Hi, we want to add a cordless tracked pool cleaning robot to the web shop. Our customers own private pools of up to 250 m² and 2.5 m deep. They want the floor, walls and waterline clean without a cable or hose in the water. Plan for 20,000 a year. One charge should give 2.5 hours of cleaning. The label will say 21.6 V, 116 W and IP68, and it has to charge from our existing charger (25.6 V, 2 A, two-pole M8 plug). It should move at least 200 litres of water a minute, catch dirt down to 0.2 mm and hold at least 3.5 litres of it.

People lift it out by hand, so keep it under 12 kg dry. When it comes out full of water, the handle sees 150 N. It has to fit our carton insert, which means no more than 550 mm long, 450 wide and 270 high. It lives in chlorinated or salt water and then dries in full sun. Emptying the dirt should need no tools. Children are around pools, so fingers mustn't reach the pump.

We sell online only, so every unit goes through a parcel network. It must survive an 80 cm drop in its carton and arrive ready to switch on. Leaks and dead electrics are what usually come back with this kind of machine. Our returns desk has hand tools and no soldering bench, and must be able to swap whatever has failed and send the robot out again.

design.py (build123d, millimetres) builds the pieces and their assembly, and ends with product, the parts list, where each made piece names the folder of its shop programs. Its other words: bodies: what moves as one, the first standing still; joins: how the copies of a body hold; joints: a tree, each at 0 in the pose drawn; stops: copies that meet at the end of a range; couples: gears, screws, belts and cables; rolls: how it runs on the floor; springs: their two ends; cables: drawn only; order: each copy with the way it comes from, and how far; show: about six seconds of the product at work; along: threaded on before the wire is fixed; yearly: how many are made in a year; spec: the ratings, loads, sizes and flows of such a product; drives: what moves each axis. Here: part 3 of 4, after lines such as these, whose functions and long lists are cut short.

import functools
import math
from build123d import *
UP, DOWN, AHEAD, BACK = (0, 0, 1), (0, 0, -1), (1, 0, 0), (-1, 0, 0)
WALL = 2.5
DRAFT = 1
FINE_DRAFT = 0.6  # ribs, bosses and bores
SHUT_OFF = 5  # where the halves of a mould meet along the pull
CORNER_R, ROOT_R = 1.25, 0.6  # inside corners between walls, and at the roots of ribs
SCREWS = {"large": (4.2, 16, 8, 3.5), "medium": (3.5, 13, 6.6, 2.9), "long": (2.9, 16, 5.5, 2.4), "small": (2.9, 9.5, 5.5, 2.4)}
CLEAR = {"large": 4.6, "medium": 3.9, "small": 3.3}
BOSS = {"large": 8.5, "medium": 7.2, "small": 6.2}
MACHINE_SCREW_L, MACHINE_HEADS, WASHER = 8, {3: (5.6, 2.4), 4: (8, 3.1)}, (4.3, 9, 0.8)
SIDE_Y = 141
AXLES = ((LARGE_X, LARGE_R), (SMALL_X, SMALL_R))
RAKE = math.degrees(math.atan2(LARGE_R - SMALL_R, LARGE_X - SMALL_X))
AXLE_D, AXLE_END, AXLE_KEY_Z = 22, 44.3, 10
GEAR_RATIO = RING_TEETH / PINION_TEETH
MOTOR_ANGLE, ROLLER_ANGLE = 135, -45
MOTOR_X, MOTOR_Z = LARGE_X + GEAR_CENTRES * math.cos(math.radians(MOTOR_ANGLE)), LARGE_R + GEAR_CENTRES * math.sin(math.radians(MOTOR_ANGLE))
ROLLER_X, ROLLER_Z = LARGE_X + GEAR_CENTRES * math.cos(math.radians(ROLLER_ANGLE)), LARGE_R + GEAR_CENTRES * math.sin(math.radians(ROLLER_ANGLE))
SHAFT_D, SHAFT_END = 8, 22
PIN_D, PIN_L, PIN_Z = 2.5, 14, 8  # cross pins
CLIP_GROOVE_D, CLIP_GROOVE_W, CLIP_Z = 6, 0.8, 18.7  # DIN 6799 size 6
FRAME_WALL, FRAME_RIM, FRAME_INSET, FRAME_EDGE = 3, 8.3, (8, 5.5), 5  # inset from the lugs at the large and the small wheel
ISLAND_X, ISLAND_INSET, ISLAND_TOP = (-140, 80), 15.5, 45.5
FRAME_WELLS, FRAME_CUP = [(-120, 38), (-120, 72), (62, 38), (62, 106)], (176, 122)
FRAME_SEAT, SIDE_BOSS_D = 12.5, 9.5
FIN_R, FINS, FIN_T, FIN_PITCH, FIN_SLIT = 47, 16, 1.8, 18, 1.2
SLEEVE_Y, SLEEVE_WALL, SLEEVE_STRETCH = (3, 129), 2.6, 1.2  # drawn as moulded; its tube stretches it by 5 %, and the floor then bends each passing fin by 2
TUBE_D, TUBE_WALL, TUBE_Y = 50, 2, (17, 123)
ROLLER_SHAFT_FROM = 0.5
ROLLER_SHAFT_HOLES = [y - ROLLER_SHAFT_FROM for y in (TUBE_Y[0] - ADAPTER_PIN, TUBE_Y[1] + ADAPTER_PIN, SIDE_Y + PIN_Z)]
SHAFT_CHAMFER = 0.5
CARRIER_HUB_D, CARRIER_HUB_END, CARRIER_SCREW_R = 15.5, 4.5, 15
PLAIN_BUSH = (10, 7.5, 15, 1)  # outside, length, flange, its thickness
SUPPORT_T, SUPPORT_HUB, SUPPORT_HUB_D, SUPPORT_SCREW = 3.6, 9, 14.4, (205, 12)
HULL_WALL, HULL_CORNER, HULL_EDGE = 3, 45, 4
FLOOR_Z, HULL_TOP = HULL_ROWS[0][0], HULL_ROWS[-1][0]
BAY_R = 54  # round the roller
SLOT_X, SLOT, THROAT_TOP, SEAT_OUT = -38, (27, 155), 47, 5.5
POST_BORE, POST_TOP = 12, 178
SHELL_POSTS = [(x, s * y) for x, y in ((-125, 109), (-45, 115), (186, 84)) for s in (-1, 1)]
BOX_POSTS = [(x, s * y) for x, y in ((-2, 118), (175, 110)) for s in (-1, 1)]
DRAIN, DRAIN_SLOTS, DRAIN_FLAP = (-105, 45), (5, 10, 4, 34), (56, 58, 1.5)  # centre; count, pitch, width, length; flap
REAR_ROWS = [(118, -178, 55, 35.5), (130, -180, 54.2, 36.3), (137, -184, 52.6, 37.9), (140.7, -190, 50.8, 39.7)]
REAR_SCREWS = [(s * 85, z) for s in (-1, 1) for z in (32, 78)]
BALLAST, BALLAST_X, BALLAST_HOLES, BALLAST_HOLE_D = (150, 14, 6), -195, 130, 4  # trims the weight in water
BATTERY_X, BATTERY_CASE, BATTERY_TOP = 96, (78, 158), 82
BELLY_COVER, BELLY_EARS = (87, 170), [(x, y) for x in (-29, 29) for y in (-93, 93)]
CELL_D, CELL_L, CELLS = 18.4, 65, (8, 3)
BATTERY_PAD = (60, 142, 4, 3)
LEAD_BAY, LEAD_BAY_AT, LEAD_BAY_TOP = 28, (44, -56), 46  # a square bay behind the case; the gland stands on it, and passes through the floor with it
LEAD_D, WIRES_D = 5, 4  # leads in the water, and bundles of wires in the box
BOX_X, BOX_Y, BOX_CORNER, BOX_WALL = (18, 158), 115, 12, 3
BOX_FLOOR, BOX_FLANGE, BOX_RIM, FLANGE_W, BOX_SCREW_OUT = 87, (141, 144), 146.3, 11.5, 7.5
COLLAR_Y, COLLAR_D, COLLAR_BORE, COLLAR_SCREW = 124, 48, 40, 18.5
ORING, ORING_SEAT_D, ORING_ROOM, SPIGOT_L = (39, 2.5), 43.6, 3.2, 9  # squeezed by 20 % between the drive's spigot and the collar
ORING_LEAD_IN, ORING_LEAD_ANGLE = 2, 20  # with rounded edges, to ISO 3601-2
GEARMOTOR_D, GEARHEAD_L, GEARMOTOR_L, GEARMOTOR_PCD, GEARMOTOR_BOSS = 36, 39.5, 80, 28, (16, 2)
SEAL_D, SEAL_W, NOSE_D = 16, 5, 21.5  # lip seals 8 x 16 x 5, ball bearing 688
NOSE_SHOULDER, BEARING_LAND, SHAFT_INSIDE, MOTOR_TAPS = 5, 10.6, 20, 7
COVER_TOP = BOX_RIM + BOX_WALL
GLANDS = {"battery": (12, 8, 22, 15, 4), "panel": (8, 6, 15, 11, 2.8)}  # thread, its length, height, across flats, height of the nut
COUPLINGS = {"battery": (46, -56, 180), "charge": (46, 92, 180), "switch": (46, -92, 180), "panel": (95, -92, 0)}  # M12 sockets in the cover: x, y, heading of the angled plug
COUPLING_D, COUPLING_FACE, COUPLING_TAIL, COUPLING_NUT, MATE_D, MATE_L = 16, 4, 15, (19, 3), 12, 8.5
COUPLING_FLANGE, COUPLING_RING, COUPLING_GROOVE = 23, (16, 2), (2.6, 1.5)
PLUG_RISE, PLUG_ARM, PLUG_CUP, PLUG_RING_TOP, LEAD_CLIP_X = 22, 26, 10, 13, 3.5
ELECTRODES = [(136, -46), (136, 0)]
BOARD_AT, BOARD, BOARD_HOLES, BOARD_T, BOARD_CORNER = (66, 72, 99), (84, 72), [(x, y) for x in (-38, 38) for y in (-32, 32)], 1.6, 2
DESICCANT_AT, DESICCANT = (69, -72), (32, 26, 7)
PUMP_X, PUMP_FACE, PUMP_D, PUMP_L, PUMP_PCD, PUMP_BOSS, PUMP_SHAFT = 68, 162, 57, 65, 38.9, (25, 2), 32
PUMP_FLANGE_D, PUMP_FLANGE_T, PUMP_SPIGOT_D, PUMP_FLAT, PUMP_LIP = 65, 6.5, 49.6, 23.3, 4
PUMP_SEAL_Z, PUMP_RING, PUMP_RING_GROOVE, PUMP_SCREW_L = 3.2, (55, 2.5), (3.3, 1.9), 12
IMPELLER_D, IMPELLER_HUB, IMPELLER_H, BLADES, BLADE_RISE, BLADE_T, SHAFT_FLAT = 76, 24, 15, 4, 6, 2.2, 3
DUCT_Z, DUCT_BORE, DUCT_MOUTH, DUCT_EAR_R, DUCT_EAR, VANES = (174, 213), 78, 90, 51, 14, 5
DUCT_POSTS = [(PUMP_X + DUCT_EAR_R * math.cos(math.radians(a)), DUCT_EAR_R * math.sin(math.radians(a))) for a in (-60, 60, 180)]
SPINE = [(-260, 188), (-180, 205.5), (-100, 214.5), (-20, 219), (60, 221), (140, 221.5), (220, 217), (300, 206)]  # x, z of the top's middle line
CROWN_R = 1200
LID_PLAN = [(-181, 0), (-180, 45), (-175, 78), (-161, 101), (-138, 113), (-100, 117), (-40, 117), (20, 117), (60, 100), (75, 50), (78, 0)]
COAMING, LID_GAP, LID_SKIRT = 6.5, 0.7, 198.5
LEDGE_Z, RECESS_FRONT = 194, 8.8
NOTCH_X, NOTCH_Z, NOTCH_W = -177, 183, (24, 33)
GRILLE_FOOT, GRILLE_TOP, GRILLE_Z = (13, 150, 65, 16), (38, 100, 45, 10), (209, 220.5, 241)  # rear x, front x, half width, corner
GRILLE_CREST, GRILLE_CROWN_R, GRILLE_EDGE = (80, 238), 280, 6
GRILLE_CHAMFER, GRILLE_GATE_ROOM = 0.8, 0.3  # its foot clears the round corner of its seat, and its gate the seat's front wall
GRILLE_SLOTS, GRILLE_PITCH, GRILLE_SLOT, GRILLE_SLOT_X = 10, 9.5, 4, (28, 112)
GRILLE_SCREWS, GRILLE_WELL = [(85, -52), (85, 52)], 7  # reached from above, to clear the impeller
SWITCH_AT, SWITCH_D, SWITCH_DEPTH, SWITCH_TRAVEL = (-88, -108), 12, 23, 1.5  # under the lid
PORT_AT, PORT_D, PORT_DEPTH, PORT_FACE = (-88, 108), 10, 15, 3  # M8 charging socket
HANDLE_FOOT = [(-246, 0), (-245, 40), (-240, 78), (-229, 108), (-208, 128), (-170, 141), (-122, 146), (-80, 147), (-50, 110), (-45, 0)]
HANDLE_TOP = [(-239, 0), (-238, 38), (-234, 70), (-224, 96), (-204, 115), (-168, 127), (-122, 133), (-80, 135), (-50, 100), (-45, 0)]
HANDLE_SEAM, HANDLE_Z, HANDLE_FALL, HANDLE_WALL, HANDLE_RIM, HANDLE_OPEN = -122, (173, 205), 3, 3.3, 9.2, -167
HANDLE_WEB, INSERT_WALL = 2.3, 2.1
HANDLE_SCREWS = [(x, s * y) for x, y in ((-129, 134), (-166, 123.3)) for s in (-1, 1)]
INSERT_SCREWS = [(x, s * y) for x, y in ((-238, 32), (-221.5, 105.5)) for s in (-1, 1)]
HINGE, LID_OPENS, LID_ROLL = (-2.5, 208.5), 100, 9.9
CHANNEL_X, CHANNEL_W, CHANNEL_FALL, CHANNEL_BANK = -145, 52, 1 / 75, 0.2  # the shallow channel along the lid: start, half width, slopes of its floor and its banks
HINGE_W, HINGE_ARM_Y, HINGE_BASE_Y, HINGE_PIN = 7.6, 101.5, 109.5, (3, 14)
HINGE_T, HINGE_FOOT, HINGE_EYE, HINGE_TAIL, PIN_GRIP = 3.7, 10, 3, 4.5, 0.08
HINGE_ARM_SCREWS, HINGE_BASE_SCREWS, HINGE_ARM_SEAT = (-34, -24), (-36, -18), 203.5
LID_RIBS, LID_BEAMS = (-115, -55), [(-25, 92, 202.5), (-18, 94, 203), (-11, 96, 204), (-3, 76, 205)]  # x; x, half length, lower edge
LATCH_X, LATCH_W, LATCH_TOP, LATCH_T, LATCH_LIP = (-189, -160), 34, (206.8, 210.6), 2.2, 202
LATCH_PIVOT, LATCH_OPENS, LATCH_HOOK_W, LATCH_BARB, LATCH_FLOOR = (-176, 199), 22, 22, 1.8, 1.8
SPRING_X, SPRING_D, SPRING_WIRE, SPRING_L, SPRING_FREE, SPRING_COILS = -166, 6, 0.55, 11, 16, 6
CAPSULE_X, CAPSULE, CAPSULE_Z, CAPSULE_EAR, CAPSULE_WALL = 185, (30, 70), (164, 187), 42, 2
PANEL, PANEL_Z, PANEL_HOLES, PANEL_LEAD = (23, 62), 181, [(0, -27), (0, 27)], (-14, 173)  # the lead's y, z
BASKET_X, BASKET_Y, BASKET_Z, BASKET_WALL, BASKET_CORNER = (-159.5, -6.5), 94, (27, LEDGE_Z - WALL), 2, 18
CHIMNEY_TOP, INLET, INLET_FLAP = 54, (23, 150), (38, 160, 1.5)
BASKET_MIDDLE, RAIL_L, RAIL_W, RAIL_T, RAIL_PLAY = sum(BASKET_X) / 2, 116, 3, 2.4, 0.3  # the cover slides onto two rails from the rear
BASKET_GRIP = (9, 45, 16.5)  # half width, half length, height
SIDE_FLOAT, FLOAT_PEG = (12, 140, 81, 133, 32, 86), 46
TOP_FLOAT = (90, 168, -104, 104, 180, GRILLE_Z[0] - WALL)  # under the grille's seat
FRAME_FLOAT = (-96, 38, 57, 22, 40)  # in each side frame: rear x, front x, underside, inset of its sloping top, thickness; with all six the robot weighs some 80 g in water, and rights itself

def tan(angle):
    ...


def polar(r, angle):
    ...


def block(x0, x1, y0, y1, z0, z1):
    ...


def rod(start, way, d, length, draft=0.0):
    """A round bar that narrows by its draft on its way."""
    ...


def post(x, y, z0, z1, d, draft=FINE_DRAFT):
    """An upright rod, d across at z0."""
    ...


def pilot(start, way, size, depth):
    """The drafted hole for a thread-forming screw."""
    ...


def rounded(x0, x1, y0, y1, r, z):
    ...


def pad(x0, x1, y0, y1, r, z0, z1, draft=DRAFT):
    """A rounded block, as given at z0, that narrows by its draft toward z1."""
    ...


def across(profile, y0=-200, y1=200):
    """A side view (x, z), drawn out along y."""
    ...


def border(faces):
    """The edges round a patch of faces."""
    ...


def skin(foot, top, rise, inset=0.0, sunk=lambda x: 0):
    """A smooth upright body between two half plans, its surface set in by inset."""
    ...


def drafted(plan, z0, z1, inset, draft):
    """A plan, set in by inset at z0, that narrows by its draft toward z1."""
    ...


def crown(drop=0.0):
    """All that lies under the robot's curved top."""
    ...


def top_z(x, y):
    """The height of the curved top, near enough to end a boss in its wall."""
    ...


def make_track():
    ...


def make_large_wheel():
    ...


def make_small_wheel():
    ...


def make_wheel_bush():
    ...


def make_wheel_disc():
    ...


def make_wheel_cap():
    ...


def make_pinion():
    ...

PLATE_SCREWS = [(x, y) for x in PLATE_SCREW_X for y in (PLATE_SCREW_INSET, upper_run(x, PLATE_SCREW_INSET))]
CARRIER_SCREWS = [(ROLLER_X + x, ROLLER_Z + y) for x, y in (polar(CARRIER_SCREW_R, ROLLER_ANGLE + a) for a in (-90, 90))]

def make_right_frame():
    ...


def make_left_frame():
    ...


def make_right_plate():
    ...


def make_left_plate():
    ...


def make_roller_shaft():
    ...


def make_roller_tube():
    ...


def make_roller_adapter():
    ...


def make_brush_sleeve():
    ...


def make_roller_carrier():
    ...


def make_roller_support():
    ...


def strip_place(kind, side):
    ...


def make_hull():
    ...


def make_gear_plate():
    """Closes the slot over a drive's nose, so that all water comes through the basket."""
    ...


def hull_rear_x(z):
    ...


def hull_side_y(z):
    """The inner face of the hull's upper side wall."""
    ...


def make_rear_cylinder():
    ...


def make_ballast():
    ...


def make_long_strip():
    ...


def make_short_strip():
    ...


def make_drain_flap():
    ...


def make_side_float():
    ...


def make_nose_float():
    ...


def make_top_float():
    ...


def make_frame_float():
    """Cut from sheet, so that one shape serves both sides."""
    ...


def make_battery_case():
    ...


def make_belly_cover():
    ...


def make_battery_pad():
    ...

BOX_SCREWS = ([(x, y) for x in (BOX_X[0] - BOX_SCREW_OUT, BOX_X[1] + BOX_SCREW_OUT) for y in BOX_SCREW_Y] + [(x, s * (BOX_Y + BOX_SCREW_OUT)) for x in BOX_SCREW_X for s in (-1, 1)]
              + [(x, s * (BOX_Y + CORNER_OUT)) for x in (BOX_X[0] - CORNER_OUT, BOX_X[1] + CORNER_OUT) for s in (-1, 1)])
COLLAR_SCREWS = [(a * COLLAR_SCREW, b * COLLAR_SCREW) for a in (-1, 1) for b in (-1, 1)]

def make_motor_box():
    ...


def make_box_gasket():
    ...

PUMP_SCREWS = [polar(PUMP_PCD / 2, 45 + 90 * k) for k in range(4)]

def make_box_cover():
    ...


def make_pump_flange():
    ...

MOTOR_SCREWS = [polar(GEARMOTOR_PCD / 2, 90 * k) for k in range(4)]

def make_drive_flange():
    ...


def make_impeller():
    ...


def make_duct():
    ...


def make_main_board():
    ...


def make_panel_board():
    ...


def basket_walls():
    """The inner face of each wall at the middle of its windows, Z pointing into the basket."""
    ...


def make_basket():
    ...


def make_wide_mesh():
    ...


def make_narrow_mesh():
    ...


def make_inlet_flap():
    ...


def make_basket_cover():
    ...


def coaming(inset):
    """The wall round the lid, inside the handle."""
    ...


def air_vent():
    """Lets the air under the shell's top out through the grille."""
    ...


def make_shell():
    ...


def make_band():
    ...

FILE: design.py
def grille_body(inset):
    (x0, x1, w, r), (a0, a1, v, q), (seat, foot, top) = GRILLE_FOOT, GRILLE_TOP, GRILLE_Z
    rows = [(x0, x1, w, r, seat - inset, inset), (x0, x1, w, r, foot - inset / 2, inset + 0.2), (a0, a1, v, q, top - inset, inset / 2)]
    hump = Solid.make_loft([rounded(a + s, b - s, s - c, c - s, d - s, z) for a, b, c, d, z, s in rows], ruled=True)
    hump = (hump & rod((GRILLE_CREST[0], -100, GRILLE_CREST[1] - GRILLE_CROWN_R), (0, 1, 0), 2 * (GRILLE_CROWN_R - inset), 200)).solid()
    hump = hump.fillet(GRILLE_EDGE - inset, hump.faces().sort_by(Axis.Z)[-1].edges())
    return hump.cut(*[post(x, y, seat + WALL - inset, top, GRILLE_WELL + 1.6 * inset, -DRAFT) for x, y in GRILLE_SCREWS])


def make_grille():
    with BuildPart() as grille:
        add(grille_body(0))
        chamfer(grille.faces().sort_by(Axis.Z)[0].edges(), GRILLE_CHAMFER)
        room = grille_body(WALL)
        add(room.fillet(WALL, room.edges().filter_by_position(Axis.Z, GRILLE_Z[1] - WALL, GRILLE_Z[1])), mode=Mode.SUBTRACT)
        add(grille_slots() + [air_vent()] + [post(x, y, GRILLE_Z[0], GRILLE_Z[0] + WALL, CLEAR["small"], 0) for x, y in GRILLE_SCREWS], mode=Mode.SUBTRACT)
    return grille.part


def grille_slots():
    return [pad(*GRILLE_SLOT_X, y - GRILLE_SLOT / 2, y + GRILLE_SLOT / 2, 1.5, GRILLE_Z[1], GRILLE_Z[2], -DRAFT) for y in ((k - (GRILLE_SLOTS - 1) / 2) * GRILLE_PITCH for k in range(GRILLE_SLOTS))]


def handle_slab(inset, below=0.0):
    """Between the handle's underside, its top, which falls to the rear, and its seam."""
    seam, top = HANDLE_SEAM - 0.3 - inset, HANDLE_Z[1] - inset
    return across([(seam, HANDLE_Z[0] - below), (seam - 0.4, top), (HANDLE_TOP[0][0] - 20, top - HANDLE_FALL * 1.2), (HANDLE_TOP[0][0] - 20, HANDLE_Z[0] - below)])


def handle_body(inset, below=0.0):
    return skin(HANDLE_FOOT, HANDLE_TOP, [(HANDLE_Z[0] - 8, -0.25), (HANDLE_Z[1] + 8, 1.25)], inset) & handle_slab(inset, below)


def behind(x):
    return block(-300, x, -200, 200, 0, 300)


def handle_opening():
    return (drafted(HANDLE_TOP, HANDLE_Z[0] - 5, HANDLE_Z[1] + 5, HANDLE_RIM - 0.15, FINE_DRAFT) & behind(HANDLE_OPEN)).fuse(coaming(-0.3))


def make_handle():
    with BuildPart() as handle:
        add(handle_body(0))
        top = handle.faces().sort_by(Axis.Z)[-1]
        fillet([edge for edge in top.edges() if edge.center().X < HANDLE_SEAM - 2], 2)
        web = drafted(HANDLE_TOP, HANDLE_Z[0] + WALL, HANDLE_Z[1], HANDLE_RIM - HANDLE_WEB, -FINE_DRAFT) & behind(HANDLE_OPEN)  # inner wall, which makes the grip a channel; the insert's floor bears on it
        room = handle_body(HANDLE_WALL, 1).cut(web).solid()
        add(room.fillet(CORNER_R, [edge for edge in room.faces().sort_by(Axis.Z)[-1].edges() if edge.geom_type != GeomType.LINE]), mode=Mode.SUBTRACT)
        inside = handle_body(1.2)
        add([post(x, y, z, HANDLE_Z[1], BOSS[size], -FINE_DRAFT) & inside for places, z, size in ((HANDLE_SCREWS, HANDLE_Z[0], "large"), (INSERT_SCREWS, HANDLE_Z[0] + WALL, "small")) for x, y in places])
        add([pilot((x, y, HANDLE_Z[0]), UP, "large", 19 if x > HANDLE_OPEN + 10 else 27) for x, y in HANDLE_SCREWS] + [pilot((x, y, HANDLE_Z[0] + WALL), UP, "small", 14) for x, y in INSERT_SCREWS], mode=Mode.SUBTRACT)
        add(handle_opening(), mode=Mode.SUBTRACT)
        add(drafted(HANDLE_TOP, HANDLE_Z[0] + WALL, HANDLE_Z[0] + 2 * WALL, HANDLE_RIM - ROOT_R, 45) & behind(HANDLE_OPEN), mode=Mode.SUBTRACT)  # a chamfer clears the insert's round corner
    return handle.part


def make_handle_insert():
    z0, z1 = HANDLE_Z
    with BuildPart() as insert:
        add(drafted(HANDLE_TOP, z0, z1 + 5, HANDLE_RIM + 0.05, FINE_DRAFT))  # wall
        add(handle_slab(0.1), mode=Mode.INTERSECT)
        add(behind(HANDLE_OPEN - 0.3), mode=Mode.INTERSECT)
        add(drafted(HANDLE_FOOT, z0, z0 + WALL, HANDLE_WALL + 1.5, 0) & behind(HANDLE_SCREWS[-1][0] - 10))  # floor
        fillet([edge for edge in insert.edges(Select.NEW).group_by(Axis.Z)[-1] if edge.center().X < HANDLE_SCREWS[-1][0] - 11], ROOT_R)
        add(drafted(HANDLE_TOP, z0 - 1, z1 + 5, HANDLE_RIM + INSERT_WALL, -FINE_DRAFT), mode=Mode.SUBTRACT)
        add([post(x, y, z0, z0 + WALL, CLEAR["small"], 0) for x, y in INSERT_SCREWS], mode=Mode.SUBTRACT)
    return insert.part


def lid_edge(below=0.0):
    """The skirt's lower edge in the side view: it steps up ahead of the latch's pins, and at the hinge."""
    (x, z), foot = HINGE, LID_SKIRT - below
    return [(-300, foot + WALL), (LATCH_PIVOT[0] + 4, foot + WALL), (LATCH_PIVOT[0] + 8, foot), (x - 12, foot), (x, z - below)]


@functools.cache
def lid_top(drop):
    """All that lies under the lid's top, with the channel along its middle."""
    sections, bank = [], 30
    for x, z in SPINE:
        middle = z - drop - (x - CHANNEL_X) * CHANNEL_FALL
        edge = middle - CHANNEL_W**2 / 2 / CROWN_R
        floor = Edge.make_bezier((x, -CHANNEL_W, edge), (x, 0, 2 * middle - edge), (x, CHANNEL_W, edge))
        half = [(CHANNEL_W, edge), (CHANNEL_W + bank, edge + bank * CHANNEL_BANK), (CHANNEL_W + bank, z + 20)]
        sections.append(Wire([floor, *Wire.make_polygon([(x, y, h) for y, h in half] + [(x, -y, h) for y, h in half[::-1]], close=False).edges()]))
    return crown(drop).cut(Solid.make_loft(sections))


def lid_body(inset, below=0.0):
    """The lid as a solid. Its front edge is rolled about the hinge."""
    x, z = HINGE
    roll = Edge.make_three_point_arc(*(Vector(x + a, -200, z + b) for a, b in (polar(LID_ROLL - inset, angle) for angle in (0, 45, 88))))
    corners = [roll @ 1, (x - 20, -200, z + 20), (-300, -200, z + 20), *[(a, -200, b) for a, b in lid_edge(below)], *[(x + LID_ROLL - inset, -200, z - below)] * bool(below), roll @ 0]
    side = Solid.extrude(Face(Wire([roll, *Wire.make_polygon(corners, close=False).edges()])), (0, 400, 0))
    return drafted(LID_PLAN, LID_SKIRT - 3, 225, inset, FINE_DRAFT) & lid_top(inset) & side


def latch_pocket(inset=0.0, draft=FINE_DRAFT):
    w = LATCH_W + 0.5 - inset
    return pad(-200 + inset, LATCH_X[1] + 2.8 - inset, -w, w, 0, LEDGE_Z + LATCH_FLOOR, 220, -draft)


def cheek_span():
    """Between the ends of the pocket's cheeks, which lean as the steel does that shuts beside them."""
    return pad(LATCH_PIVOT[0] - 3.2, LATCH_X[1], -2 * LATCH_W, 2 * LATCH_W, 0, LEDGE_Z, 215, -SHUT_OFF)

def make_lid():
    (x, z), floor, lug = LATCH_PIVOT, LEDGE_Z + LATCH_FLOOR, LATCH_W + 4.3
    screws = [(a, s * HINGE_ARM_Y) for a in HINGE_ARM_SCREWS for s in (-1, 1)]
    with BuildPart() as lid:
        add(lid_body(0))
        room = lid_body(WALL - 0.2, 1)
        add(room.fillet(CORNER_R, [edge for edge in border(face for face in room.faces() if face.normal_at().Z > 0.9) if edge.center().X < HINGE[0] - 20]), mode=Mode.SUBTRACT)
        under = lid_top(1.2)
        ribs = [(a, LID_PLAN[5][1] - 1.5, top_z(a, LID_PLAN[5][1]) - 5) for a in LID_RIBS] + LID_BEAMS  # the beams carry the open lid on its stop
        ribs.append((BASKET_MIDDLE, BASKET_GRIP[1] - 8, BASKET_Z[1] + BASKET_GRIP[2] + 0.2))  # holds the basket, which floats, on its seat
        add([pad(a - 0.7, a + 0.7, -b, b, 0, edge, 225, -FINE_DRAFT) & under for a, b, edge in ribs])
        fillet(lid.edges(Select.NEW), ROOT_R)
        add([pad(-200, 0, *sorted((s * (LATCH_W - 1), s * lug)), 0, LEDGE_Z, 215, -FINE_DRAFT) & cheek_span() & under for s in (-1, 1)])  # cheeks of the latch's pocket
        add(latch_pocket(), mode=Mode.SUBTRACT)
        add(block(x - 3.2, LATCH_X[1], -LATCH_W - 1, LATCH_W + 1, LEDGE_Z, floor).cut(block(-200, x - 1.1, -LATCH_HOOK_W - 1, LATCH_HOOK_W + 1, 0, 220)))  # its floor, which rests on the shell's ledge
        add([post(SPRING_X, 0, floor, floor + 2.5, SPRING_D - 2 * SPRING_WIRE - 0.7, 5)] + [post(a, b, HINGE_ARM_SEAT, top_z(a, b) - 1.2, BOSS["small"], -FINE_DRAFT) for a, b in screws])
        add([pad(HINGE[0] - 6, HINGE[0] + LID_ROLL, s * HINGE_ARM_Y - HINGE_W / 2, s * HINGE_ARM_Y + HINGE_W / 2, 0, HINGE[1] + HINGE_EYE, 225, -FINE_DRAFT) & lid_body(1.2) for s in (-1, 1)])  # the arms' eyes bear here
        add([pilot((a, b, HINGE_ARM_SEAT), UP, "small", 8) for a, b in screws] + [rod((x, -lug - 2, z), (0, 1, 0), HINGE_PIN[0] - PIN_GRIP, 2 * lug + 4)], mode=Mode.SUBTRACT)
    return lid.part


def make_latch():
    (x, z), (x0, x1), (z0, z1), seat = LATCH_PIVOT, LATCH_X, LATCH_TOP, LEDGE_Z + LATCH_FLOOR + SPRING_L
    catch, face, eye = LEDGE_Z - WALL - 0.2, NOTCH_X - 0.3, 2.9
    slope = (z1 - z0) / (x1 - x0)
    height = lambda a: z0 + slope * (a - x0)
    stop = Vector(13, LEDGE_Z + LATCH_FLOOR - z).rotate(Axis.Z, LATCH_OPENS)  # meets the pocket's floor
    hook = pad(-200, 0, -LATCH_HOOK_W, LATCH_HOOK_W, 0, 212, 185, FINE_DRAFT)
    with BuildPart() as latch:
        add(pad(x0, x1, -LATCH_W, LATCH_W, 4, 200, 215, DRAFT))
        add(across([(x0 - 1, height(x0 - 1) - LATCH_T), (x1 + 1, height(x1 + 1) - LATCH_T), (x1 + 1, height(x1 + 1)), (x0 - 1, height(x0 - 1))]), mode=Mode.INTERSECT)
        fillet(max(latch.faces(), key=lambda f: f.normal_at().Z).edges(), 1.5)
        add(pad(x0 + 0.15, x0 + LATCH_T, 4.5 - LATCH_W, LATCH_W - 4.5, 0, z0 - LATCH_T + 0.6, LATCH_LIP, 3))  # lip for the finger
        fillet(latch.edges(Select.NEW).sort_by(Axis.X)[-1], ROOT_R)
        cheek = [(x - eye - 0.2, height(x - eye) - 1), (x - eye, z - 1.4), (x - 1.4, z - eye), (x + 1, z - eye + 0.2), (x + stop.X, z + stop.Y), (x + stop.X + 0.2, height(x + stop.X) - 1)]
        add([across(cheek) & pad(-200, 0, *sorted((s * (LATCH_W - 3), s * (LATCH_W - 0.3))), 0, 212, 190, FINE_DRAFT) for s in (-1, 1)])
        fillet(latch.edges(Select.NEW).sort_by(lambda edge: abs(edge.center().Y))[:2], ROOT_R)
        add(across([(face - 2.4, height(face) - 1.5), (face - 2.1, catch - 4.5), (face - 0.5, catch - 4.5), (face, catch - 3.6), (face + 0.2, height(face) - 1)]) & hook)
        fillet(latch.edges(Select.NEW), ROOT_R)
        add([across([(face, catch), (face, catch - 3.6), (face + LATCH_BARB + 0.3, catch - 0.5), (face + LATCH_BARB + 0.3, catch)], *sorted((s * 8, s * (LATCH_HOOK_W - 0.5)))) for s in (-1, 1)])
        add([post(SPRING_X, 0, seat, height(SPRING_X) - 1, SPRING_D + 1, 0), post(SPRING_X, 0, seat, seat - 2.5, SPRING_D - 2 * SPRING_WIRE - 0.7, 5)])
        add([rod((x, s * (LATCH_W + 1), z), (0, -s, 0), HINGE_PIN[0] + 0.2, 5) for s in (-1, 1)], mode=Mode.SUBTRACT)
    return latch.part


def make_latch_spring():
    with BuildPart() as spring:
        with BuildSketch():
            Circle(SPRING_D / 2)
            Circle(SPRING_D / 2 - SPRING_WIRE, mode=Mode.SUBTRACT)
        extrude(amount=SPRING_L)
    return spring.part


def hinge_leaf(profile, screws, bore, pockets=()):
    """A bracket with an eye at the origin, screwed through its foot, and cored from both sides."""
    with BuildPart() as leaf:
        with BuildSketch():
            Polygon(*profile, align=None)
            Circle(HINGE_EYE)
        extrude(amount=HINGE_W / 2, both=True, taper=FINE_DRAFT)
        add([Solid.extrude(Face(Wire.make_polygon([(x, y, s * 1.3) for x, y in pocket])), (0, 0, s * HINGE_W)) for pocket in pockets for s in (-1, 1)]
            + [post(0, 0, -HINGE_W, HINGE_W, bore, 0)] + [rod((x - HINGE[0], 0, 0), (0, -1, 0), CLEAR["small"], HINGE[1] - LEDGE_Z) for x in screws], mode=Mode.SUBTRACT)
    return leaf.part


def make_hinge_arm():
    seat, end = HINGE_ARM_SEAT - HINGE[1], HINGE_ARM_SCREWS[0] - HINGE[0] - HINGE_TAIL
    return hinge_leaf([(end, seat), (end, seat - HINGE_T), (-12, seat - HINGE_T), (0, -2), (-2, 1), (-13, seat)], HINGE_ARM_SCREWS, HINGE_PIN[0] + 0.25)


def make_hinge_base():
    foot, (rear, front) = LEDGE_Z - HINGE[1], (x - HINGE[0] for x in HINGE_BASE_SCREWS)
    end, top, rim, boss = rear - HINGE_TAIL + 0.5, foot + HINGE_FOOT, 2.3, 3.6
    pockets = [[(rear + boss, foot + rim), (front - boss, foot + rim), (front - boss, top - rim), (rear + boss, top - rim)], [(front + boss, foot + rim), (-7, foot + rim), (-3, -4.6), (-4.6, -2.6), (front + boss, top - rim - 1)]]
    return hinge_leaf([(end, top), (end, foot), (-5.5, foot), (0.8, -2.5), (-1.5, 2.2), (front + 4, top)], HINGE_BASE_SCREWS, HINGE_PIN[0] - PIN_GRIP, pockets)


def capsule_body(inset):
    x, y = CAPSULE[0] / 2 - inset, CAPSULE[1] / 2 - inset
    tub = pad(-x, x, -y, y, 5 - inset, CAPSULE_Z[1] - CAPSULE_Z[0], inset)
    return tub.fillet(1.5 * CAPSULE_WALL - inset, tub.edges().group_by(Axis.Z)[0])


def make_capsule():
    with BuildPart() as tub:
        add(capsule_body(0))
        add(capsule_body(CAPSULE_WALL), mode=Mode.SUBTRACT)
        add([post(x, y, 1, PANEL_Z - CAPSULE_Z[0], BOSS["small"]) for x, y in PANEL_HOLES])
        fillet(tub.edges(Select.NEW), ROOT_R)
        add([pilot((x, y, PANEL_Z - CAPSULE_Z[0]), DOWN, "small", PANEL_Z - CAPSULE_Z[0] - 2.2) for x, y in PANEL_HOLES] + [rod((-CAPSULE[0] / 2, PANEL_LEAD[0], PANEL_LEAD[1] - CAPSULE_Z[0]), (1, 0, 0), GLANDS["panel"][0] + 0.2, CAPSULE_WALL + 0.5)], mode=Mode.SUBTRACT)
    return tub.part


def make_capsule_lens():
    with BuildPart() as lens:
        with BuildSketch():
            RectangleRounded(*CAPSULE, 5)
            SlotCenterToCenter(2 * CAPSULE_EAR, 9, rotation=90)
        extrude(amount=CAPSULE_WALL)
        with BuildSketch():  # tongue that locates it for welding
            RectangleRounded(CAPSULE[0] - 2 * CAPSULE_WALL - 0.3, CAPSULE[1] - 2 * CAPSULE_WALL - 0.3, 2.8)
            RectangleRounded(CAPSULE[0] - 2 * CAPSULE_WALL - 2.7, CAPSULE[1] - 2 * CAPSULE_WALL - 2.7, 1.6, mode=Mode.SUBTRACT)
        extrude(amount=-1.2)
        with Locations((0, CAPSULE_EAR), (0, -CAPSULE_EAR)):
            Hole(CLEAR["small"] / 2)
    return lens.part


# Bought parts


def revolved(*profile):
    with BuildPart() as piece:
        with BuildSketch(Plane.XZ):
            Polygon(*profile, align=None)
        revolve(axis=Axis.Z)
    return piece.part


def collar(bore, outside, z0, z1):
    return revolved((bore / 2, z0), (outside / 2, z0), (outside / 2, z1), (bore / 2, z1))


def pan_screw(d, length, head, high, point):
    with BuildPart() as screw:
        add(revolved((0, -length), (d / 2 - point / 2, -length), (d / 2, point - length), (d / 2, 0), (head / 2, 0), (head / 2, 0.55 * high), (0.42 * head, 0.85 * high), (0.3 * head, high), (0, high)))
        with Locations((0, 0, high)):  # cross recess
            Box(0.5 * head, 0.12 * head, high, mode=Mode.SUBTRACT)
            Box(0.12 * head, 0.5 * head, high, mode=Mode.SUBTRACT)
    return screw.part


def make_tapping_screw(size):
    return pan_screw(*SCREWS[size], 0.8 * SCREWS[size][0])


def make_machine_screw(d, length=MACHINE_SCREW_L):
    return pan_screw(d, length, *MACHINE_HEADS[d], 0.12 * d)


def hex_nut(bore, flats, high):
    with BuildPart() as nut:
        with BuildSketch():
            RegularPolygon(flats / 2, 6, major_radius=False)
            Circle(bore / 2, mode=Mode.SUBTRACT)
        extrude(amount=high)
    return nut.part


def make_electrode_nut():
    return hex_nut(3, 5.5, 2.4)


def make_impeller_washer():
    return collar(WASHER[0], WASHER[1], 0, WASHER[2])


def dowel(d, length, bore=0):
    return revolved((bore / 2, 0), (0.4 * d, 0), (d / 2, d / 10), (d / 2, length - d / 10), (0.4 * d, length), (bore / 2, length))


def make_cross_pin():
    return dowel(PIN_D, PIN_L, 1.4)


def make_hinge_pin():
    return dowel(*HINGE_PIN)


def make_e_clip():
    with BuildPart() as clip:
        with BuildSketch():
            Circle(CLIP_GROOVE_D)
            Circle(CLIP_GROOVE_D / 2, mode=Mode.SUBTRACT)
            Polygon((0, -2.6), (2, -2.6), (7, -3.6), (7, 3.6), (2, 2.6), (0, 2.6), align=None, mode=Mode.SUBTRACT)
        extrude(amount=CLIP_GROOVE_W - 0.1)
    return clip.part


def make_bearing_inner():
    return collar(SHAFT_D, BEARING_LAND, 0, SEAL_W)


def make_bearing_outer():
    return collar(BEARING_LAND + 0.2, SEAL_D, 0, SEAL_W)


def make_shaft_seal():
    r, out = SHAFT_D / 2, SEAL_D / 2 + 0.15  # its rubber skin is made oversize
    return revolved((r + 0.9, 0), (out - 0.3, 0), (out, 0.4), (out, SEAL_W), (out - 1.1, SEAL_W), (out - 1.1, 1.4), (r + 1.8, 1.4), (r + 1.8, SEAL_W - 0.5), (r + 0.8, SEAL_W - 0.5), (r, 3.7), (r, 3.3), (r + 0.9, 1.4))


def make_plain_bush():
    outside, length, flange, thick = PLAIN_BUSH
    return revolved((SHAFT_D / 2 + 0.03, thick - length), (outside / 2 - 0.4, thick - length), (outside / 2, thick - length + 0.8), (outside / 2, 0), (flange / 2, 0), (flange / 2, thick), (SHAFT_D / 2 + 0.03, thick))


def make_o_ring(inside, cord):
    with BuildPart() as ring:
        Torus((inside + cord) / 2, cord / 2)
    return ring.part


def motor_case(profile, boss, screws, d):
    with BuildPart() as case:
        add(revolved((0, profile[0][1]), *profile, (boss[0] / 2, 0), (boss[0] / 2, boss[1]), (0, boss[1])))
        add([post(0, 0, boss[1], -SHAFT_INSIDE - 0.1, SHAFT_D + 0.1, 0)] + [post(x, y, 0, -MOTOR_TAPS, d, 0) for x, y in screws], mode=Mode.SUBTRACT)
    return case.part


def make_gearmotor():  # without its inside and its terminals
    r = GEARMOTOR_D / 2
    return motor_case([(r - 1.5, -GEARMOTOR_L), (r - 0.3, 1.2 - GEARMOTOR_L), (r - 0.3, -GEARHEAD_L), (r, -GEARHEAD_L), (r, -0.4), (r - 0.4, 0)], GEARMOTOR_BOSS, MOTOR_SCREWS, 3)


def make_gearmotor_shaft():
    r, c, out = SHAFT_D / 2, SHAFT_CHAMFER, SIDE_Y - COLLAR_Y
    groove, end = out + CLIP_Z, out + SHAFT_END
    with BuildPart() as shaft:
        add(revolved((0, -SHAFT_INSIDE), (r, -SHAFT_INSIDE), (r, groove), (CLIP_GROOVE_D / 2, groove), (CLIP_GROOVE_D / 2, groove + CLIP_GROOVE_W), (r, groove + CLIP_GROOVE_W), (r, end - c), (r - c, end), (0, end)))
        add(rod((-SHAFT_D, 0, out + PIN_Z), (1, 0, 0), PIN_D, 2 * SHAFT_D), mode=Mode.SUBTRACT)
    return shaft.part


def make_pump_motor():
    r = PUMP_D / 2
    return motor_case([(r - 1.5, -PUMP_L), (r, 1.5 - PUMP_L), (r, -1), (r - 1, 0)], PUMP_BOSS, PUMP_SCREWS, 4)


def make_pump_shaft():
    r, c = SHAFT_D / 2, SHAFT_CHAMFER
    with BuildPart() as shaft:
        add(revolved((0, -SHAFT_INSIDE), (r, -SHAFT_INSIDE), (r, PUMP_SHAFT - c), (r - c, PUMP_SHAFT), (0, PUMP_SHAFT)))
        add([block(SHAFT_FLAT, r, -r, r, PUMP_SHAFT - IMPELLER_H - 0.5, PUMP_SHAFT), post(0, 0, PUMP_SHAFT, PUMP_SHAFT - MOTOR_TAPS, 4, 0)], mode=Mode.SUBTRACT)
    return shaft.part


def make_cable_gland(lead):
    d, length, high, flats, _ = GLANDS[lead]
    r, bore, dome_r = d / 2, LEAD_D / 2 + 0.05, 0.56 * flats
    with BuildPart() as gland:
        add(revolved((bore, -length), (r, -length), (r, high / 4), (dome_r, high / 4), (dome_r, 0.77 * high), (r, high), (bore, high)))
        add(hex_nut(d - 1, flats, high / 6))
    return gland.part


def make_gland_nut(lead):
    d, _, _, flats, high = GLANDS[lead]
    return hex_nut(d, flats, high)


def make_switch():
    tail = LEAD_D / 2 + 0.5
    return revolved((0, -SWITCH_DEPTH), (tail, -SWITCH_DEPTH), (5, -18), (5, -12), (SWITCH_D / 2, -12), (SWITCH_D / 2, 0), (7, 0), (7, 0.7), (6.2, 1.5), (4.6, 1.5), (4.6, -2.5), (0, -2.5))


def make_lead_socket():  # without its contacts and its key
    r, mate, floor, rim, (width, depth) = COUPLING_D / 2, MATE_D / 2, COUPLING_FACE - MATE_L - 0.5, COUPLING_FLANGE / 2, COUPLING_GROOVE
    return revolved((0, -COUPLING_TAIL), (r, -COUPLING_TAIL), (r, depth), (r + width, depth), (r + width, 0), (rim, 0), (rim, COUPLING_FACE - 0.4), (rim - 0.4, COUPLING_FACE),
                    (mate, COUPLING_FACE), (mate, floor), (4.2, floor), (4.2, COUPLING_FACE - 0.5), (0, COUPLING_FACE - 0.5))


def make_coupling_nut():
    return hex_nut(COUPLING_D, *COUPLING_NUT)


def make_lead_plug():  # without its pins
    cup, tip, body = PLUG_CUP / 2, COUPLING_FACE - MATE_L, 5.5
    with BuildPart() as elbow:
        add(revolved((0, COUPLING_FACE - 0.5), (4.25, COUPLING_FACE - 0.5), (4.25, tip), (cup, tip), (cup, PLUG_RING_TOP), (body, PLUG_RING_TOP), (body, PLUG_RISE + body - 2), (body - 2, PLUG_RISE + body), (0, PLUG_RISE + body)))
        add(rod((0, 0, PLUG_RISE), AHEAD, 2 * body - 1.5, PLUG_ARM, 3))
    return elbow.part


def make_plug_ring():
    cup, mate, tip = PLUG_CUP / 2, MATE_D / 2, COUPLING_FACE - MATE_L
    return revolved((cup, tip), (mate - 0.4, tip), (mate, tip + 0.4), (mate, COUPLING_FACE), (7.5, COUPLING_FACE), (7.5, PLUG_RING_TOP), (cup, PLUG_RING_TOP))


def make_switch_button():
    return revolved((0, -1), (4.5, -1), (4.5, 1.6), (4.3, 1.8), (0, 1.8))


def make_switch_nut():
    return hex_nut(SWITCH_D, 14, 3)


def make_charge_socket():
    return revolved((0, -PORT_DEPTH), (2.5, -PORT_DEPTH), (2.5, -12), (PORT_D / 2, -12), (PORT_D / 2, 0), (6.5, 0), (6.5, PORT_FACE), (4, PORT_FACE), (4, -4), (2.7, -4), (2.7, PORT_FACE - 0.5), (0, PORT_FACE - 0.5))


def make_socket_nut():
    return hex_nut(PORT_D, 12, 2.5)


def make_socket_cap():
    with BuildPart() as cap:
        add(revolved((2.9, -5), (4, -5), (4, 0), (6, 0), (6, 4), (5.4, 4.6), (0, 4.6), (0, 0), (2.9, 0)))
        with PolarLocations(6.6, 8):  # finger grip
            Cylinder(1.2, 10, mode=Mode.SUBTRACT)
    return cap.part


def make_desiccant():
    with BuildPart() as sachet:
        Box(*DESICCANT, align=(Align.CENTER, Align.CENTER, Align.MIN))
        fillet(sachet.edges(), 2.5)
    return sachet.part


def make_battery_pack():
    with BuildPart() as pack:
        with BuildSketch(Plane.YZ):
            with GridLocations(CELL_D, CELL_D, *CELLS):
                Circle(CELL_D / 2 - 0.05)
        extrude(amount=CELL_L / 2 - 4, both=True)
        with Locations((CELL_L / 2 - 2, 0, 0), (2 - CELL_L / 2, 0, 0)):  # cell holders with the welded strips
            Box(4, CELLS[0] * CELL_D + 1, CELLS[1] * CELL_D)
        with Locations((-CELL_L / 2 - 1.5, -15, 0)):  # protection board
            Box(3, 100, 36)
    return pack.part


# Places. Of each pair, the first copy is the right one.

SIDES = (-1, 1)
PINION_TURN, ROLLER_TURN = (angle + GEAR_RATIO * (RAKE - angle) for angle in (MOTOR_ANGLE, ROLLER_ANGLE))  # the teeth stand in mesh
MOTOR_OUT, IMPELLER_Z = COLLAR_Y - SIDE_Y, PUMP_FACE + PUMP_SHAFT - IMPELLER_H
PANEL_WALL = CAPSULE_X - CAPSULE[0] / 2 + (CAPSULE_Z[1] - PANEL_LEAD[1]) * tan(DRAFT)
PACK_Z = (FLOOR_Z + BATTERY_TOP - WALL) / 2
SPRING_Z = LEDGE_Z + LATCH_FLOOR


def at(x, y, z, turn=0):
    return Location((x, y, z), (0, 0, turn))


def facing(x, y, z, way):
    return Location(Plane((x, y, z), z_dir=way))


def beside(side, x=0, z=0, out=0, turn=0, way=1):
    """On one side of the robot, out from the side frame's inner face, and turned in the side view."""
    a, b = polar(1, turn)
    return Location(Plane((x, side * (SIDE_Y + out), z), x_dir=(a, 0, b), z_dir=(0, side * way, 0)))


def on_motor(side, out, turn=0):
    return beside(side, MOTOR_X, MOTOR_Z, out, turn)


def on_roller(side, y, way=1):
    return beside(side, ROLLER_X, ROLLER_Z, y - SIDE_Y, ROLLER_TURN, way)


def on_hinge(y):
    return Location(Plane((HINGE[0], y, HINGE[1]), x_dir=AHEAD, z_dir=(0, -1, 0)))


def on_cover(lead):
    x, y, heading = COUPLINGS[lead]
    return at(x, y, COVER_TOP, heading)


def by_side(use, places):
    return {f"{use} {number}": places(side) for number, side in enumerate(SIDES, 1)}


POWER_LEADS, SIGNAL_LEADS = ("battery", "charge"), ("switch", "panel")
PANEL_GLAND = facing(PANEL_WALL, *PANEL_LEAD, (-1, 0, -tan(DRAFT)))
CROSSWISE = Location((0, 0, 0), (0, 90, 0)) * Location((0, 0, -PIN_L / 2))
PLACES = {
    "Large screw": {
        "shell": [facing(x, y, POST_TOP - WALL, DOWN) for x, y in SHELL_POSTS],
        "box": [at(x, y, BOX_FLANGE[1]) for x, y in BOX_POSTS],
        "handle": [facing(x, y, HANDLE_Z[0] - WALL, DOWN) for x, y in HANDLE_SCREWS],
        **by_side("frame", lambda s: [beside(s, x, z, FRAME_SEAT + WALL) for x, z in (*FRAME_WELLS, FRAME_CUP)]),
        **by_side("axle", lambda s: [beside(s, x, z, AXLE_END + WALL) for x, z in AXLES]),
    },
    "Medium screw": {
        "cover": [at(x, y, COVER_TOP) for x, y in BOX_SCREWS],
        "belly": [facing(BATTERY_X + x, y, FLOOR_Z - WALL, DOWN) for x, y in BELLY_EARS],
        "rear": [facing(hull_rear_x(z) + HULL_WALL + 0.02, y, z, AHEAD) for y, z in REAR_SCREWS],
        "ballast": [facing(BALLAST_X + BALLAST[2], s * BALLAST_HOLES / 2, REAR_ROWS[0][2], AHEAD) for s in SIDES],
    },
    "Long screw": {"base": [at(x, s * HINGE_BASE_Y, LEDGE_Z + HINGE_FOOT) for x in HINGE_BASE_SCREWS for s in SIDES]},
    "Small screw": {
        **by_side("collar", lambda s: [on_motor(s, MOTOR_OUT + BOX_WALL) * at(x, y, 0) for x, y in COLLAR_SCREWS]),
        **by_side("carrier", lambda s: [beside(s, x, z, FRAME_WALL) for x, z in CARRIER_SCREWS]),
        **by_side("plate", lambda s: [beside(s, x, z, ISLAND_TOP + WALL) for x, z in PLATE_SCREWS]),
        "board": [at(BOARD_AT[0] + x, BOARD_AT[1] + y, BOARD_AT[2] + BOARD_T) for x, y in BOARD_HOLES],
        "duct": [at(x, y, DUCT_Z[0] + WALL) for x, y in DUCT_POSTS],
        "support": [facing(SUPPORT_SCREW[0], s * SUPPORT_SCREW[1], ROLLER_Z + BAY_R - WALL, DOWN) for s in SIDES],
        "grille": [at(x, y, GRILLE_Z[0] + WALL) for x, y in GRILLE_SCREWS],
        "insert": [facing(x, y, HANDLE_Z[0], DOWN) for x, y in INSERT_SCREWS],
        "arm": [facing(x, s * HINGE_ARM_Y, HINGE_ARM_SEAT - HINGE_T, DOWN) for x in HINGE_ARM_SCREWS for s in SIDES],
        "capsule": [facing(CAPSULE_X, s * CAPSULE_EAR, CAPSULE_Z[1], DOWN) for s in SIDES],
        "panel": [at(CAPSULE_X + x, y, PANEL_Z + BOARD_T) for x, y in PANEL_HOLES],
    },
    "Sealing screw M3": {
        **by_side("gearmotor", lambda s: [on_motor(s, MOTOR_OUT + BOX_WALL) * at(x, y, 0) for x, y in MOTOR_SCREWS]),
        "electrode": [at(x, y, COVER_TOP) for x, y in ELECTRODES],
    },
    "Sealing screw M4": {"impeller": [at(PUMP_X, 0, IMPELLER_Z + IMPELLER_H + WALL + WASHER[2])]},
    "Pump screw": {"pump": [at(PUMP_X + x, y, PUMP_FACE + PUMP_FLANGE_T) for x, y in PUMP_SCREWS]},
    "Shaft seal": {
        **by_side("drive seal", lambda s: [on_motor(s, MOTOR_OUT + NOSE_SHOULDER + k * SEAL_W) for k in (1, 2)]),
        "pump seal": [at(PUMP_X, 0, PUMP_FACE + PUMP_SEAL_Z + k * SEAL_W) for k in (0, 1)],
    },
    "Cross pin": {
        **by_side("motor pin", lambda s: [on_motor(s, PIN_Z, PINION_TURN) * CROSSWISE]),
        **by_side("roller pin", lambda s: [on_roller(s, ROLLER_SHAFT_FROM + z) * CROSSWISE for z in ROLLER_SHAFT_HOLES]),
    },
    "Hinge pin": {
        "hinge pin": [facing(HINGE[0], s * (HINGE_BASE_Y + 3), HINGE[1], (0, -s, 0)) for s in SIDES],
        "latch pin": [facing(LATCH_PIVOT[0], s * (LATCH_W + 5), LATCH_PIVOT[1], (0, -s, 0)) for s in SIDES],
    },
}


def places(piece):
    return [place for group in PLACES[piece].values() for place in group]


def used(use):
    """The copies that serve one use."""
    piece = next(piece for piece, uses in PLACES.items() if use in uses)
    uses = [name for name, group in PLACES[piece].items() for _ in group]
    return [f"{piece}-{number}" for number, name in enumerate(uses, 1) if name == use]


if __name__ == "__main__":
    track, large_wheel, small_wheel, wheel_bush, wheel_disc, wheel_cap, pinion = make_track(), make_large_wheel(), make_small_wheel(), make_wheel_bush(), make_wheel_disc(), make_wheel_cap(), make_pinion()
    roller_shaft, roller_tube, roller_adapter, brush_sleeve, roller_carrier = make_roller_shaft(), make_roller_tube(), make_roller_adapter(), make_brush_sleeve(), make_roller_carrier()
    long_strip, short_strip, drain_flap, side_float, frame_float, battery_pad = make_long_strip(), make_short_strip(), make_drain_flap(), make_side_float(), make_frame_float(), make_battery_pad()
    drive_flange, hinge_arm, hinge_base, wide_mesh, narrow_mesh = make_drive_flange(), make_hinge_arm(), make_hinge_base(), make_wide_mesh(), make_narrow_mesh()
    gearmotor, gearmotor_shaft, bearing_inner, bearing_outer, shaft_seal, o_ring = make_gearmotor(), make_gearmotor_shaft(), make_bearing_inner(), make_bearing_outer(), make_shaft_seal(), make_o_ring(*ORING)
    plain_bush, cross_pin, hinge_pin, e_clip = make_plain_bush(), make_cross_pin(), make_hinge_pin(), make_e_clip()
    lead_socket, coupling_nut, socket_o_ring, lead_plug, plug_ring = make_lead_socket(), make_coupling_nut(), make_o_ring(*COUPLING_RING), make_lead_plug(), make_plug_ring()
    gear_plate, electrode_nut = make_gear_plate(), make_electrode_nut()
    large_screw, medium_screw, long_screw, small_screw = (make_tapping_screw(size) for size in SCREWS)
    screw_m3, screw_m4, pump_screw = make_machine_screw(3), make_machine_screw(4), make_machine_screw(4, PUMP_SCREW_L)
    home = Location((0, 0, 0))
    assembly = Compound(children=[
        home * make_hull(),  # Hull-1
        home * make_shell(),  # Shell-1
        home * make_band(),  # Front band-1
        home * make_grille(),  # Outlet grille-1
        home * make_handle(),  # Handle-1
        home * make_handle_insert(),  # Handle insert-1
        home * make_lid(),  # Lid-1
        home * make_latch(),  # Latch-1
        at(SPRING_X, 0, SPRING_Z) * make_latch_spring(),  # Latch spring-1
        *[on_hinge(s * HINGE_ARM_Y) * hinge_arm for s in SIDES],  # Hinge arm
        *[on_hinge(s * HINGE_BASE_Y) * hinge_base for s in SIDES],  # Hinge base
        at(CAPSULE_X, 0, CAPSULE_Z[0]) * make_capsule(),  # Light capsule-1
        at(CAPSULE_X, 0, CAPSULE_Z[1]) * make_capsule_lens(),  # Capsule lens-1
        at(CAPSULE_X, 0, PANEL_Z) * make_panel_board(),  # Panel board-1
        at(*SWITCH_AT, LEDGE_Z, 90) * make_switch(),  # Switch-1
        at(*SWITCH_AT, LEDGE_Z) * make_switch_button(),  # Switch button-1
        at(*SWITCH_AT, LEDGE_Z - WALL - 3) * make_switch_nut(),  # Switch nut-1
        at(*PORT_AT, LEDGE_Z) * make_charge_socket(),  # Charge socket-1
        at(*PORT_AT, LEDGE_Z - WALL - 2.5) * make_socket_nut(),  # Socket nut-1
        at(*PORT_AT, LEDGE_Z + PORT_FACE) * make_socket_cap(),  # Socket cap-1
        home * make_rear_cylinder(),  # Rear cylinder-1
        Location(Plane((BALLAST_X, 0, REAR_ROWS[0][2]), x_dir=(0, 1, 0), z_dir=AHEAD)) * make_ballast(),  # Ballast-1
        *[strip_place("long", s) * long_strip for s in SIDES],  # Long strip
        *[strip_place("short", s) * short_strip for s in SIDES],  # Short strip
        *[at(DRAIN[0], s * DRAIN[1], FLOOR_Z) * drain_flap for s in SIDES],  # Drain flap
        *[at(sum(SIDE_FLOAT[:2]) / 2, s * sum(SIDE_FLOAT[2:4]) / 2, SIDE_FLOAT[4]) * side_float for s in SIDES],  # Side float
        home * make_nose_float(),  # Nose float-1
        at(PUMP_X, 0, TOP_FLOAT[4]) * make_top_float(),  # Top float-1
        *[beside(s, out=ISLAND_TOP - WALL - (s < 0) * FRAME_FLOAT[-1], way=-s) * frame_float for s in SIDES],  # Frame float
        at(BATTERY_X, 0, FLOOR_Z) * make_battery_case(),  # Battery case-1
        at(BATTERY_X, 0, FLOOR_Z) * make_belly_cover(),  # Belly cover-1
        at(BATTERY_X + 1.5, 0, PACK_Z) * make_battery_pack(),  # Battery pack-1
        *[at(BATTERY_X + 1.5, 0, z) * battery_pad for z in (FLOOR_Z, BATTERY_TOP - WALL - BATTERY_PAD[3])],  # Battery pad
        at(*LEAD_BAY_AT, LEAD_BAY_TOP) * make_cable_gland("battery"),  # Cable gland-1
        at(*LEAD_BAY_AT, LEAD_BAY_TOP - WALL - GLANDS["battery"][-1]) * make_gland_nut("battery"),  # Gland nut-1
        PANEL_GLAND * make_cable_gland("panel"),  # Panel gland-1
        PANEL_GLAND * at(0, 0, -CAPSULE_WALL - GLANDS["panel"][-1]) * make_gland_nut("panel"),  # Panel gland nut-1
        home * make_motor_box(),  # Motor box-1
        at(0, 0, (BOX_FLANGE[1] + BOX_RIM) / 2) * make_box_gasket(),  # Box gasket-1
        home * make_box_cover(),  # Box cover-1
        at(*BOARD_AT) * make_main_board(),  # Main board-1
        at(*DESICCANT_AT, BOX_FLOOR + BOX_WALL) * make_desiccant(),  # Desiccant-1
        *[on_cover(lead) * lead_socket for lead in POWER_LEADS],  # Power socket
        *[on_cover(lead) * lead_socket for lead in SIGNAL_LEADS],  # Signal socket
        *[on_cover(lead) * lead_plug for lead in POWER_LEADS],  # Power plug
        *[on_cover(lead) * lead_plug for lead in SIGNAL_LEADS],  # Signal plug
        *[on_cover(lead) * plug_ring for lead in POWER_LEADS],  # Power plug ring
        *[on_cover(lead) * plug_ring for lead in SIGNAL_LEADS],  # Signal plug ring
        *[at(x, y, COVER_TOP + COUPLING_GROOVE[1] / 2) * socket_o_ring for x, y, _ in COUPLINGS.values()],  # Socket O-ring
        *[at(x, y, BOX_RIM - COUPLING_NUT[1]) * coupling_nut for x, y, _ in COUPLINGS.values()],  # Coupling nut
        *[at(x, y, BOX_RIM - 2.4) * electrode_nut for x, y in ELECTRODES],  # Electrode nut
        at(PUMP_X, 0, PUMP_FACE) * make_pump_flange(),  # Pump flange-1
        at(PUMP_X, 0, PUMP_FACE + PUMP_LIP - PUMP_RING_GROOVE[1] / 2) * make_o_ring(*PUMP_RING),  # Pump O-ring-1
        at(PUMP_X, 0, PUMP_FACE) * make_pump_motor(),  # Pump motor-1
        at(PUMP_X, 0, PUMP_FACE) * make_pump_shaft(),  # Pump shaft-1
        at(PUMP_X, 0, IMPELLER_Z) * make_impeller(),  # Impeller-1
        at(PUMP_X, 0, IMPELLER_Z + IMPELLER_H + WALL) * make_impeller_washer(),  # Impeller washer-1
        at(PUMP_X, 0, DUCT_Z[0]) * make_duct(),  # Pump duct-1
        *[on_motor(s, MOTOR_OUT) * drive_flange for s in SIDES],  # Drive flange
        *[on_motor(s, MOTOR_OUT) * gearmotor for s in SIDES],  # Gearmotor

        *[on_motor(s, MOTOR_OUT, PINION_TURN) * gearmotor_shaft for s in SIDES],  # Gearmotor shaft
        *[on_motor(s, MOTOR_OUT + NOSE_SHOULDER) * bearing_inner for s in SIDES],  # Bearing inner ring
        *[on_motor(s, MOTOR_OUT + NOSE_SHOULDER) * bearing_outer for s in SIDES],  # Bearing outer ring
        *[on_motor(s, MOTOR_OUT - ORING_LEAD_IN - ORING_ROOM / 2) * o_ring for s in SIDES],  # O-ring
        *[Location(Plane((MOTOR_X, s * hull_side_y(MOTOR_Z), MOTOR_Z), x_dir=(-s, 0, 0), z_dir=(0, s, hull_side_y(0) - hull_side_y(1)))) * gear_plate for s in SIDES],  # Gear plate
        home * make_basket(),  # Basket-1
        *[place * wide_mesh for kind, place in basket_walls() if kind == "wide"],  # Wide mesh
        *[place * narrow_mesh for kind, place in basket_walls() if kind == "narrow"],  # Narrow mesh
        Location((SLOT_X, 0, CHIMNEY_TOP), (180, 0, 0)) * make_inlet_flap(),  # Inlet flap-1
        home * make_basket_cover(),  # Basket cover-1
        beside(-1) * make_right_frame(),  # Right frame-1
        beside(1) * make_left_frame(),  # Left frame-1
        beside(-1) * make_right_plate(),  # Right plate-1
        beside(1) * make_left_plate(),  # Left plate-1
        *[beside(s, *AXLES[0], turn=RAKE) * track for s in SIDES],  # Track
        *[beside(s, *AXLES[0], turn=RAKE) * large_wheel for s in SIDES],  # Large wheel
        *[beside(s, *AXLES[0], turn=RAKE) * wheel_cap for s in SIDES],  # Wheel cap
        *[beside(s, *AXLES[1], turn=RAKE) * small_wheel for s in SIDES],  # Small wheel
        *[beside(s, x, z) * wheel_bush for x, z in AXLES for s in SIDES],  # Wheel bush
        *[beside(s, x, z, AXLE_END) * wheel_disc for x, z in AXLES for s in SIDES],  # Wheel disc
        *[place * pinion for place in [on_motor(s, 0, PINION_TURN) for s in SIDES] + [on_roller(s, SIDE_Y) for s in SIDES]],  # Pinion
        *[place * e_clip for place in [on_motor(s, CLIP_Z + 0.05) for s in SIDES] + [beside(s, ROLLER_X, ROLLER_Z, CLIP_Z + 0.05) for s in SIDES]],  # E-clip
        *[on_roller(s, ROLLER_SHAFT_FROM) * roller_shaft for s in SIDES],  # Roller shaft
        *[on_roller(s, TUBE_Y[0]) * roller_tube for s in SIDES],  # Roller tube
        *[on_roller(s, y, way) * roller_adapter for y, way in zip(TUBE_Y, (-1, 1)) for s in SIDES],  # Roller adapter
        *[beside(s, ROLLER_X, ROLLER_Z, SLEEVE_Y[0] - SIDE_Y, 180 / FINS) * brush_sleeve for s in SIDES],  # Brush sleeve
        *[beside(s, ROLLER_X, ROLLER_Z, turn=ROLLER_ANGLE) * roller_carrier for s in SIDES],  # Roller carrier
        *[beside(s, ROLLER_X, ROLLER_Z, CARRIER_HUB_END) * plain_bush for s in SIDES],  # Plain bush
        beside(-1, ROLLER_X, ROLLER_Z, -SIDE_Y) * make_roller_support(),  # Roller support-1
        *[place * shaft_seal for place in places("Shaft seal")],  # Shaft seal
        *[place * cross_pin for place in places("Cross pin")],  # Cross pin
        *[place * hinge_pin for place in places("Hinge pin")],  # Hinge pin
        *[place * large_screw for place in places("Large screw")],  # Large screw
        *[place * medium_screw for place in places("Medium screw")],  # Medium screw
        *[place * long_screw for place in places("Long screw")],  # Long screw
        *[place * small_screw for place in places("Small screw")],  # Small screw
        *[place * screw_m3 for place in places("Sealing screw M3")],  # Sealing screw M3
        *[place * screw_m4 for place in places("Sealing screw M4")],  # Sealing screw M4
        *[place * pump_screw for place in places("Pump screw")],  # Pump screw
    ])


# The product

WHITE, DARK, GREY, TEAL, BLACK = "#e9ebea plastic", "#26292c plastic", "#9a9fa3 plastic", "#0f9ea6 plastic", "black plastic"
MADE = [
    ("ABS", DARK, "Hull", "Rear cylinder", "Battery case", "Belly cover", "Pump duct", "Gear plate"),
    ("ASA", WHITE, "Shell", "Lid", "Handle", "Outlet grille", "Right plate", "Left plate", "Wheel cap"),
    ("ASA", TEAL, "Latch", "Handle insert"),
    ("PC", "#101214 plastic", "Front band", "Light capsule"),
    ("PC", "clear", "Capsule lens"),
    ("acetal (POM)", DARK, "Large wheel", "Small wheel", "Wheel disc", "Roller support", "Hinge arm", "Hinge base"),
    ("acetal (POM)", GREY, "Roller carrier"),
    ("acetal (POM)", WHITE, "Pinion"),
    ("HDPE", WHITE, "Wheel bush"),  # takes up no water, and so keeps its play
    ("PBT-GF30", BLACK, "Motor box", "Box cover", "Drive flange"),
    ("PP-GF30", BLACK, "Impeller"),
    ("PP-GF30", DARK, "Right frame", "Left frame"),
    ("PP", GREY, "Basket", "Basket cover"),
    ("fabric", "white fabric", "Wide mesh", "Narrow mesh"),  # polyester, 180 um
    ("TPU", "black rubber", "Track"),  # 80 Shore A
    ("rubber EPDM", "black rubber", "Drain flap"),
    ("TPE", "#1d2023 rubber", "Brush sleeve"),
    ("TPE", "#0f9ea6 rubber", "Long strip", "Short strip"),
    ("silicone", "white rubber", "Box gasket", "Inlet flap"),
    ("foam", "white foam", "Side float", "Nose float", "Top float", "Frame float", "Battery pad"),
    ("PVC", GREY, "Roller tube", "Roller adapter"),
    ("stainless steel 316", "stainless steel", "Roller shaft", "Pump flange", "Ballast"),
    ("stainless steel 304", "stainless steel", "Latch spring"),
    ("FR4", "green", "Main board", "Panel board"),
]
GEARMOTOR = "brushless planetary gear motor 36 mm, 24 V, 125 rpm, 0.9 N m, 12 W, Hall sensors, 4 x M3 on 28, long stainless shaft with cross hole and groove"
PUMP_MOTOR = "brushless motor 57 mm, 24 V, 3150 rpm, 0.22 N m, 73 W, Hall sensors, 4 x M4 on 38.9, stainless shaft with flat and M4"
SWITCH, SOCKET, GLAND = "sealed push button 12 mm, latching, 2 A, IP68, with potted lead", "circular connector M8, 2 poles, 60 V, 4 A, IP68, with potted lead and sealing cap", "slim nylon gland M{} with sealing washer and locknut, for 5 mm cable, IP68"
CODINGS = {"Power": "M12 T, 4 pins, 63 V, 12 A", "Signal": "M12 A, 5 pins, 60 V, 4 A"}  # the battery and the charger use different pins
CABLE_PLUG = "circular cable plug {}, angled, IP68, moulded on its lead, stainless screw ring"
PITCHES = {3: 0.5, 4: 0.7}


def bought(name, material="stainless steel 316", finish="stainless steel", **more):
    return {"bought": name, "material": material, "finish": finish, **more}


def thread(male, d, pitch, z0, z1, x=0, y=0):
    return {"male": male, "d": d, "pitch": pitch, "from": [x, y, z0], "to": [x, y, z1]}
